People who hang a hamsa, the open hand that is a customary sign of good luck, often have only a narrow strip of wall for it, beside a door frame or between shelves. They want a small hanging chain of hands, each carrying its own picture, which fills that strip, moves a little when someone brushes past, and then settles again with every picture upright and facing the room. The artwork is a set of six pictures.

The buyer puts it up without tools, on a picture nail or push pin already in the wall. It hangs in dry, heated rooms, and now and then a child pulls at the lowest hand. It is posted in a slim card mailer. A label with the maker's address and care text must be on the product but out of sight from the room.

The maker is a small laser-cutting shop with no press tools. Its laser needs holes wider than 0.7 of the sheet thickness, and at least 1.5 mm of material left between a hole and an edge.

| Item | Target or limit |
|---|---|
| Yearly volume | 500 |
| Pictures | 6, each 25 mm across, on a flat face |
| Overall height, hanging | 270 to 340 mm |
| Overall width | 45 mm at most |
| Overall thickness | 10 mm at most |
| Gap between neighbouring hands, at the closest point | 3 mm at most |
| Mass | 20 g at most |
| Nail or pin head to pass | up to 12 mm |
| Free movement at each joint | 20° or more to either side, and forward and back |
| Pull on the lowest hand | 5 N without opening or breaking |
| Label area | 4 cm² or more |

---

**Six pictures in a narrow strip**

The width settles the arrangement first. Two columns of three hands would need 50 mm for the pictures alone, against a limit of 45 mm, so the hands go in one column. They must also move separately, which rules out the simplest answer, one long board cut to the outline of six hands.

The chain's own weight is tiny: 15 g is 0.15 N at the top. The load that counts is the 5 N pull on the lowest hand, which passes through every joint up to the nail. The joints therefore decide the design.

**One joint, used six times**

I consider two ways of joining the hands. A cord through all of them is cheap in parts, but each gap needs a knot, and a knot in 1 mm cord is about 3 mm thick, which uses up the whole gap allowed. Somebody would also have to set each knot by hand to hold the spacing.

The other way is an open wire ring through a hole in each neighbour, from front to back. The ring stands square to the faces, so one ring per joint keeps both hands facing the same way. Two rings in series would turn the next hand by 90°. I take one ring per joint, six in all, with the top one going to the hanger.

The ring's size follows from the sheet. In 3 mm material, a ring of 8 mm outside diameter in 1 mm wire has 2 × √(3² − 1.5²) = 5.2 mm clear between the points where it bears on the wood. Two 1.5 mm webs, the least the laser may leave, take 3 mm of that, so the hands hang 2.2 mm apart. A 9 mm ring would leave 3.3 mm, over the limit. A 7 mm ring has only 4.0 mm clear, and at the top it must enclose 4.25 mm of wood. So it is 8 mm.

The curved wire needs a hole of at least 1.4 mm to pass through 3 mm of sheet. The laser needs more than 0.7 × 3 = 2.1 mm. I use 2.2 mm, which also leaves the wire loose.

**Wood that holds at a 1.5 mm web**

The six hands come to about 20 cm³. In acrylic that is 24 g, over the limit. In birch plywood at 0.68 g/cm³ it is just under 14 g. Solid wood would be as light, but its grain runs one way, and parts of a narrow hanging ring would be loaded across it, where wood is weakest. Plywood has grain in both directions. Sheet of 4 mm would bring the product to over 19 g and leave the top ring only 0.2 mm of play, so I stay at 3 mm.

**The hand**

The hanger and the gap below it take up 21.9 mm of the height, and the rest is five pitches and the last hand, 44.4 mm high. The middle of the height window, 305 mm, gives a pitch of 47.7 mm. That puts a hand's two holes 40.3 mm apart and makes it 45.5 mm high over its lugs.

The palm is 30 mm wide under the thumbs, and the thumbs reach 38 mm. A 25 mm picture centred 17.5 mm above the base of the palm clears the lower hole by 2.4 mm, and the nearest edge by more than that. The front stays a plain flat face for the print.

Both holes lie on the centre line. The centre of mass is about 21 mm below the upper one, so a hand swings back upright by itself.

The middle finger comes to a point, which would leave only 0.9 mm of wood at the thinnest place round the upper hole. A round lug of 2.6 mm radius about the hole brings this to 1.5 mm. The lower hole has the same lug, standing 1.1 mm out of the palm; without it there would be 0.4 mm of wood under the hole. The lower lug also holds the broad edge of the palm away from the fingertips below, which gives them room to swing. Both lugs blend into the outline with 3 mm radii, so there is no sharp corner where a lug joins the hand.

The last hand carries nothing. It has the same outline without the lower hole and lug, and is 44.4 mm high.

**Getting it onto the nail**

A hole in the top hand big enough for a 12 mm head would not fit in the finger and would cut into the picture if placed lower. I add a separate plywood ring, 21 mm outside with a 15.5 mm bore. The first wire ring goes round its band, which needs no hole of its own; a band with a 2.2 mm hole and two 1.5 mm webs would be 5.2 mm wide. At 2.75 mm, the band and the first hand's web fill 4.25 of the 5.2 mm, so the top hand hangs just under 1 mm below the ring. The wire takes 1.4 mm of the bore, which leaves 14.1 mm for the pin head.

**Making it**

That is 2,500 hands, 500 end hands and 500 hanging rings a year. Laser cutting needs no tooling and suits this number. It also cuts the sharp notches between the fingers, where a router would leave its cutter's radius. In return it asks for one thickness and through cuts only. Holes are cut first and the outline last, while the sheet still holds the piece. The hands are then wiped with dark oil stain; the hanging ring stays bare.

The wire rings are bought: 3,000 a year, 8 × 1 mm, stainless steel 304, half hard. The temper matters. With the cut midway between the two holes, the uncut side carries the whole pull: 5 N × 3.5 mm = 17.5 N·mm on a section modulus of 0.098 mm³ is 178 MPa, or about 206 MPa with the curvature and the direct pull added. Half-hard wire yields at about 700 MPa. Annealed wire would have practically no margin.

The label is a stock round of self-adhesive paper, 24 mm across, bought on a roll. It goes on the back of the top hand, where it stays at least 2 mm inside the outline.

**Assembly**

1. Clear the holes, brush off the soot, stain the hands, let them dry and print the pictures on their fronts.
2. Lay the hands face down in a column, fingers up.
3. Twist a wire ring open sideways with two pliers, pass it round the hanging ring and through the first fingertip, and twist it shut until the ends butt. Pulling the ends straight apart would spoil the circle.
4. Link each palm to the next fingertip in the same way, with the end hand last. Turn each cut to the front, clear of the wood.
5. Press on the label, hang the chain up, check facing and movement, and pack it at full length.

**Check against the brief**

- Volume, 500: met; nothing the shop makes needs a press tool or mould.
- Six pictures of 25 mm: met for room, on flat faces; the print itself is still to be tested on the stained wood.
- Height: met, 304.8 mm hanging straight.
- Width: met, 38 mm over the thumbs.
- Thickness: met, 8 mm over the wire rings, which stand 2.5 mm proud of each face.
- Gap between hands: met, 2.2 mm.
- Mass: met, about 15 g: 14 g of plywood and 0.8 g of steel.
- Pin head of 12 mm: met, with 14.1 mm clear.
- Movement: met on paper, to be tested for binding. Forward and back, a joint between hands stops at about 70°, when the lugs meet, and the top joint at about 40°. At 20° sideways the outer fingertips still clear the palm above by more than 5 mm.
- Pull of 5 N: met by calculation for a pull in line with the chain, to be tested. The wire is at 206 of 700 MPa. The hanging ring's band sees about 4 MPa in bending, where birch plywood holds about 30 MPa across its face grain, and the webs about 0.6 MPa in shear (5 N over 2 × 1.5 × 3 mm²), of about 9 MPa.
- Label: met, 4.5 cm².
- Settling: met for upright, with the centre of mass below the hole. Facing the room isn't shown: each hole lets a hand twist about 20°, and its return has to be tested on a hanging chain.
- Dry, heated rooms: met; plywood shrinks about 0.1% in its plane, 0.3 mm over the height.
- Card mailer: not shown; its inside size has to be checked against 305 × 38 × 8 mm.

The weak spot is a joint forced past its stop. The hand then becomes a lever: 1 N at its far end, about 45 mm from the edge of the lug it pivots on, with the wire only 1.5 mm from that edge, puts roughly 30 N on the wire ring, which begins to yield at about 17 N. It can open, and is closed again with pliers. A larger ring would fold further but break the gap limit, so I accept this between hands, where a plain pull draws the chain straight. At the top joint, which stops at about 40°, a 5 N pull out from the wall has to be tested on a nail. If it reaches the stop, that joint needs a larger wire ring, up to 10 mm, which the gap limit allows there. The stop also means the hands do not fold back on each other, hence the full-length packing. The webs sit exactly at the shop's 1.5 mm limit, so hole position needs watching, and the 2.6 mm lug radius must grow by the shop's cutting error, which is still to be asked.

design.py (build123d, millimetres) builds the pieces and their assembly, and ends with product, the parts list, where each made piece names the folder of its shop programs. Its other words: bodies: what moves as one, the first standing still; joins: how the copies of a body hold; joints: a tree, each at 0 in the pose drawn; order: each copy with the way it comes from, and how far; show: about six seconds of the product at work; stands: false if it is held, hung or bolted down; mounted: what a wall, door or bench holds; yearly: how many are made in a year; spec: the ratings, loads, sizes and flows of such a product.

FILE: design.py
"""Wall hanging: six hamsa plaques, linked by jump rings under a wooden ring."""

from math import sqrt

from build123d import *


# The stained back, with the label, goes to the wall and is turned to -Y here.
# The front is a flat face for the colour print, which is left off
PLY = 3  # birch plywood
STAIN = "#241b18 stained plywood"

# Right half of the hand, from the middle of the palm's base up to the middle finger
PALM = [(0, 0), (5, 0.4), (12.5, 5.5), (15, 13.8)]
THUMB_ROOT_R = 1
THUMB_TIP = (19, 18.5)
THUMB_TOP = (16.5, 22.8)
THUMB_SLOPE_R = 15
FINGER_ROOT = (12.9, 26.4)
FINGER_SIDE = 6.5
FINGERTIP_R = 7.4
FINGER_NOTCH = (4.2, 40.3)
MIDDLE_FINGER_Y = 44
MIDDLE_FINGER_R = 8

# Eyes for the jump rings, on the centre line, each in a round lug that blends into the outline
HOLE_D = 2.2
WEB = 1.5
LUG_R = HOLE_D / 2 + WEB
LUG_BLEND_R = 3
TOP_HOLE_Y = 41.8
LOW_HOLE_Y = 1.5

HANGER_OD = 21
HANGER_ID = 15.5

# Stock open jump ring, 18 gauge
JUMP_OD = 8
WIRE_D = 1
JUMP_R = (JUMP_OD - WIRE_D) / 2
SEAM_ANGLE = 2  # butt seam, twisted open for linking

# Stock round label, peeled from a roll
LABEL_D = 24
LABEL_T = 0.1  # self-adhesive paper
LABEL_Y = 20

# Under load the curved wire bears on both rims of a hole, whose centre is then EYE from the jump ring's
EYE = sqrt((JUMP_R - WIRE_D / 2) ** 2 - (PLY / 2) ** 2) + HOLE_D / 2

HANGER_Z = 294.2
POSE = [-6, 2.5, 1.5, 3, -1, -2.5, -5.5]


def hand_outline():
    """Palm, two thumbs and three fingers, with an eye in the middle fingertip."""
    with BuildSketch() as hand:
        with BuildLine():
            heading = (1, 0)
            for start, end in zip(PALM, PALM[1:]):
                heading = TangentArc(start, end, tangent=heading) % 1
            ThreePointArc(PALM[-1], THUMB_TIP, THUMB_TOP)
            RadiusArc(THUMB_TOP, FINGER_ROOT, -THUMB_SLOPE_R)
            side = PolarLine(FINGER_ROOT, FINGER_SIDE, 90)
            RadiusArc(side @ 1, FINGER_NOTCH, -FINGERTIP_R)
            RadiusArc(FINGER_NOTCH, (0, MIDDLE_FINGER_Y), -MIDDLE_FINGER_R)
            mirror(about=Plane.YZ)
        make_face()
        fillet([v for v in hand.vertices() if abs(v.Y - PALM[-1][1]) < 0.01], THUMB_ROOT_R)
        with Locations((0, TOP_HOLE_Y)):
            Circle(LUG_R)
            Circle(HOLE_D / 2, mode=Mode.SUBTRACT)
        lug_roots = hand.vertices().sort_by(Axis.Y)[-2:]
        fillet(lug_roots, LUG_BLEND_R)
    return hand.sketch


def make_plaque():
    with BuildPart() as plaque:
        with BuildSketch() as outline:
            add(hand_outline())
            with Locations((0, LOW_HOLE_Y)):
                Circle(LUG_R)
                Circle(HOLE_D / 2, mode=Mode.SUBTRACT)
            lug_roots = outline.vertices().sort_by(Axis.Y)[:2]
            fillet(lug_roots, LUG_BLEND_R)
        extrude(amount=PLY)
    return plaque.part


def make_end_plaque():
    with BuildPart() as plaque:
        with BuildSketch():
            add(hand_outline())
        extrude(amount=PLY)
    return plaque.part


def make_hanging_ring():
    with BuildPart() as ring:
        with BuildSketch():
            Circle(HANGER_OD / 2)
            Circle(HANGER_ID / 2, mode=Mode.SUBTRACT)
        extrude(amount=PLY)
    return ring.part


def make_jump_ring():
    with BuildPart() as ring:
        with BuildSketch(Plane.XZ), Locations((JUMP_R, 0)):
            Circle(WIRE_D / 2)
        revolve(axis=Axis.Z, revolution_arc=360 - SEAM_ANGLE)
    return ring.part


def make_label():
    with BuildPart() as label:
        with BuildSketch():
            Circle(LABEL_D / 2)
        extrude(amount=LABEL_T)
    return label.part


def hang_chain():
    """The places of the jump rings' centres and of the plaques, from the top down."""
    links, plaques = [], []
    eye = Pos(Z=HANGER_Z) * Rot(Y=POSE[0]) * Pos(Z=-(HANGER_ID - HOLE_D) / 2)
    for angle in POSE[1:]:
        links.append(eye * Pos(Z=-EYE))
        top_hole = Pos((eye * Pos(Z=-2 * EYE)).position) * Rot(Y=angle)
        plaques.append(top_hole * UPRIGHT * Pos(Y=-TOP_HOLE_Y))
        eye = top_hole * Pos(Z=LOW_HOLE_Y - TOP_HOLE_Y)
    return links, plaques


UPRIGHT = Rot(X=90) * Pos(Z=-PLY / 2)
EDGEWISE = Rot(Y=90) * Rot(Z=90)  # square to the plaques, with the seam clear of the wood
LINKS, PLAQUES = hang_chain()

if __name__ == "__main__":
    plaque, jump_ring = make_plaque(), make_jump_ring()
    assembly = Compound(children=[
        Pos(Z=HANGER_Z) * UPRIGHT * make_hanging_ring(),  # Hanging ring-1
        *[link * EDGEWISE * jump_ring for link in LINKS],  # Jump ring
        *[place * plaque for place in PLAQUES[:-1]],  # Plaque
        PLAQUES[-1] * make_end_plaque(),  # End plaque-1
        PLAQUES[0] * Pos(0, LABEL_Y, PLY) * make_label(),  # Label-1
    ])

# Each jump ring swings in the eye above it, and the plaque below folds by sliding round the ring.
# Wood or wire meets at 50 to 60 degrees of swing, 70 of fold (40 at the hanger) and 20 of twist in a hole.
# The hands do not fold back on each other: the chain is packed at full length, flat on a card.
HANDS = [f"Plaque-{n}" for n in range(1, len(PLAQUES))] + ["End plaque-1"]
above = "hanger"
bodies, joints, order = {above: ["Hanging ring-1"]}, [], [{"put": ["Hanging ring-1"]}]
for n, (link, hand) in enumerate(zip(LINKS, HANDS), 1):
    bodies |= {f"link {n}": [f"Jump ring-{n}"], f"hand {n}": [hand]}
    joints += [
        {"name": f"swing {n}", "type": "ball", "on": above, "moves": f"link {n}", "slack": True,
         "at": list((link * Pos(Z=EYE)).position), "axis": [0, 1, 0]},
        {"name": f"fold {n}", "type": "ball", "on": f"link {n}", "moves": f"hand {n}", "slack": True,
         "at": list(link.position), "axis": list(link.x_axis.direction)},
    ]
    order += [{"put": [hand], "from": [0, -1, 0], "travel": 10}, {"put": [f"Jump ring-{n}"], "in_place": "opened"}]
    above = f"hand {n}"
bodies["hand 1"].append("Label-1")
order.append({"put": ["Label-1"], "from": [0, -1, 0], "travel": 10})


def turn(joint, angle, first=1):
    return {f"{joint} {n}.turn": angle for n in range(first, len(LINKS) + 1)}


product = {
    "name": "Linked hamsa wall hanging",
    "yearly": 500,
    "pieces": {
        "Hanging ring": {"folder": "hanging_ring", "material": "plywood", "finish": "#c8965a plywood"},
        "Plaque": {"folder": "plaque", "material": "plywood", "finish": STAIN},
        "End plaque": {"folder": "end_plaque", "material": "plywood", "finish": STAIN},
        # Half-hard wire yields at about 700 MPa; the 5 N pull bends the open ring with 206 MPa
        "Jump ring": {"bought": f"open jump ring {JUMP_OD} x {WIRE_D} mm (18 gauge), half-hard stainless steel 304",
                      "material": "stainless steel 304", "finish": "stainless steel"},
        "Label": {"bought": f"round self-adhesive paper label {LABEL_D} mm, die-cut on a roll",
                  "material": "paper", "finish": "white paper"},
    },
    "bodies": bodies,
    "joins": [["Label-1", "Plaque-1", "glue"]],  # the label's own adhesive, pressed on once the stain has cured
    "joints": joints,
    "order": order,
    "show": [
        {"move": turn("swing", -5), "seconds": 1},
        {"move": turn("swing", 5), "seconds": 1.2},
        {"move": turn("swing", 0), "seconds": 0.8},
        {"move": turn("fold", 25, first=3), "seconds": 1.5},
        {"move": turn("fold", 0, first=3), "seconds": 1.5},
    ],
    "stands": False,
    "mounted": ["Hanging ring-1"],  # it hangs loose on the user's nail, free to turn and lift off
    "spec": {"size": [None, JUMP_OD, 305], "grams": 15,
             "loads": [{"on": "End plaque-1", "newtons": 5, "way": [0, 0, -1]}]},
}
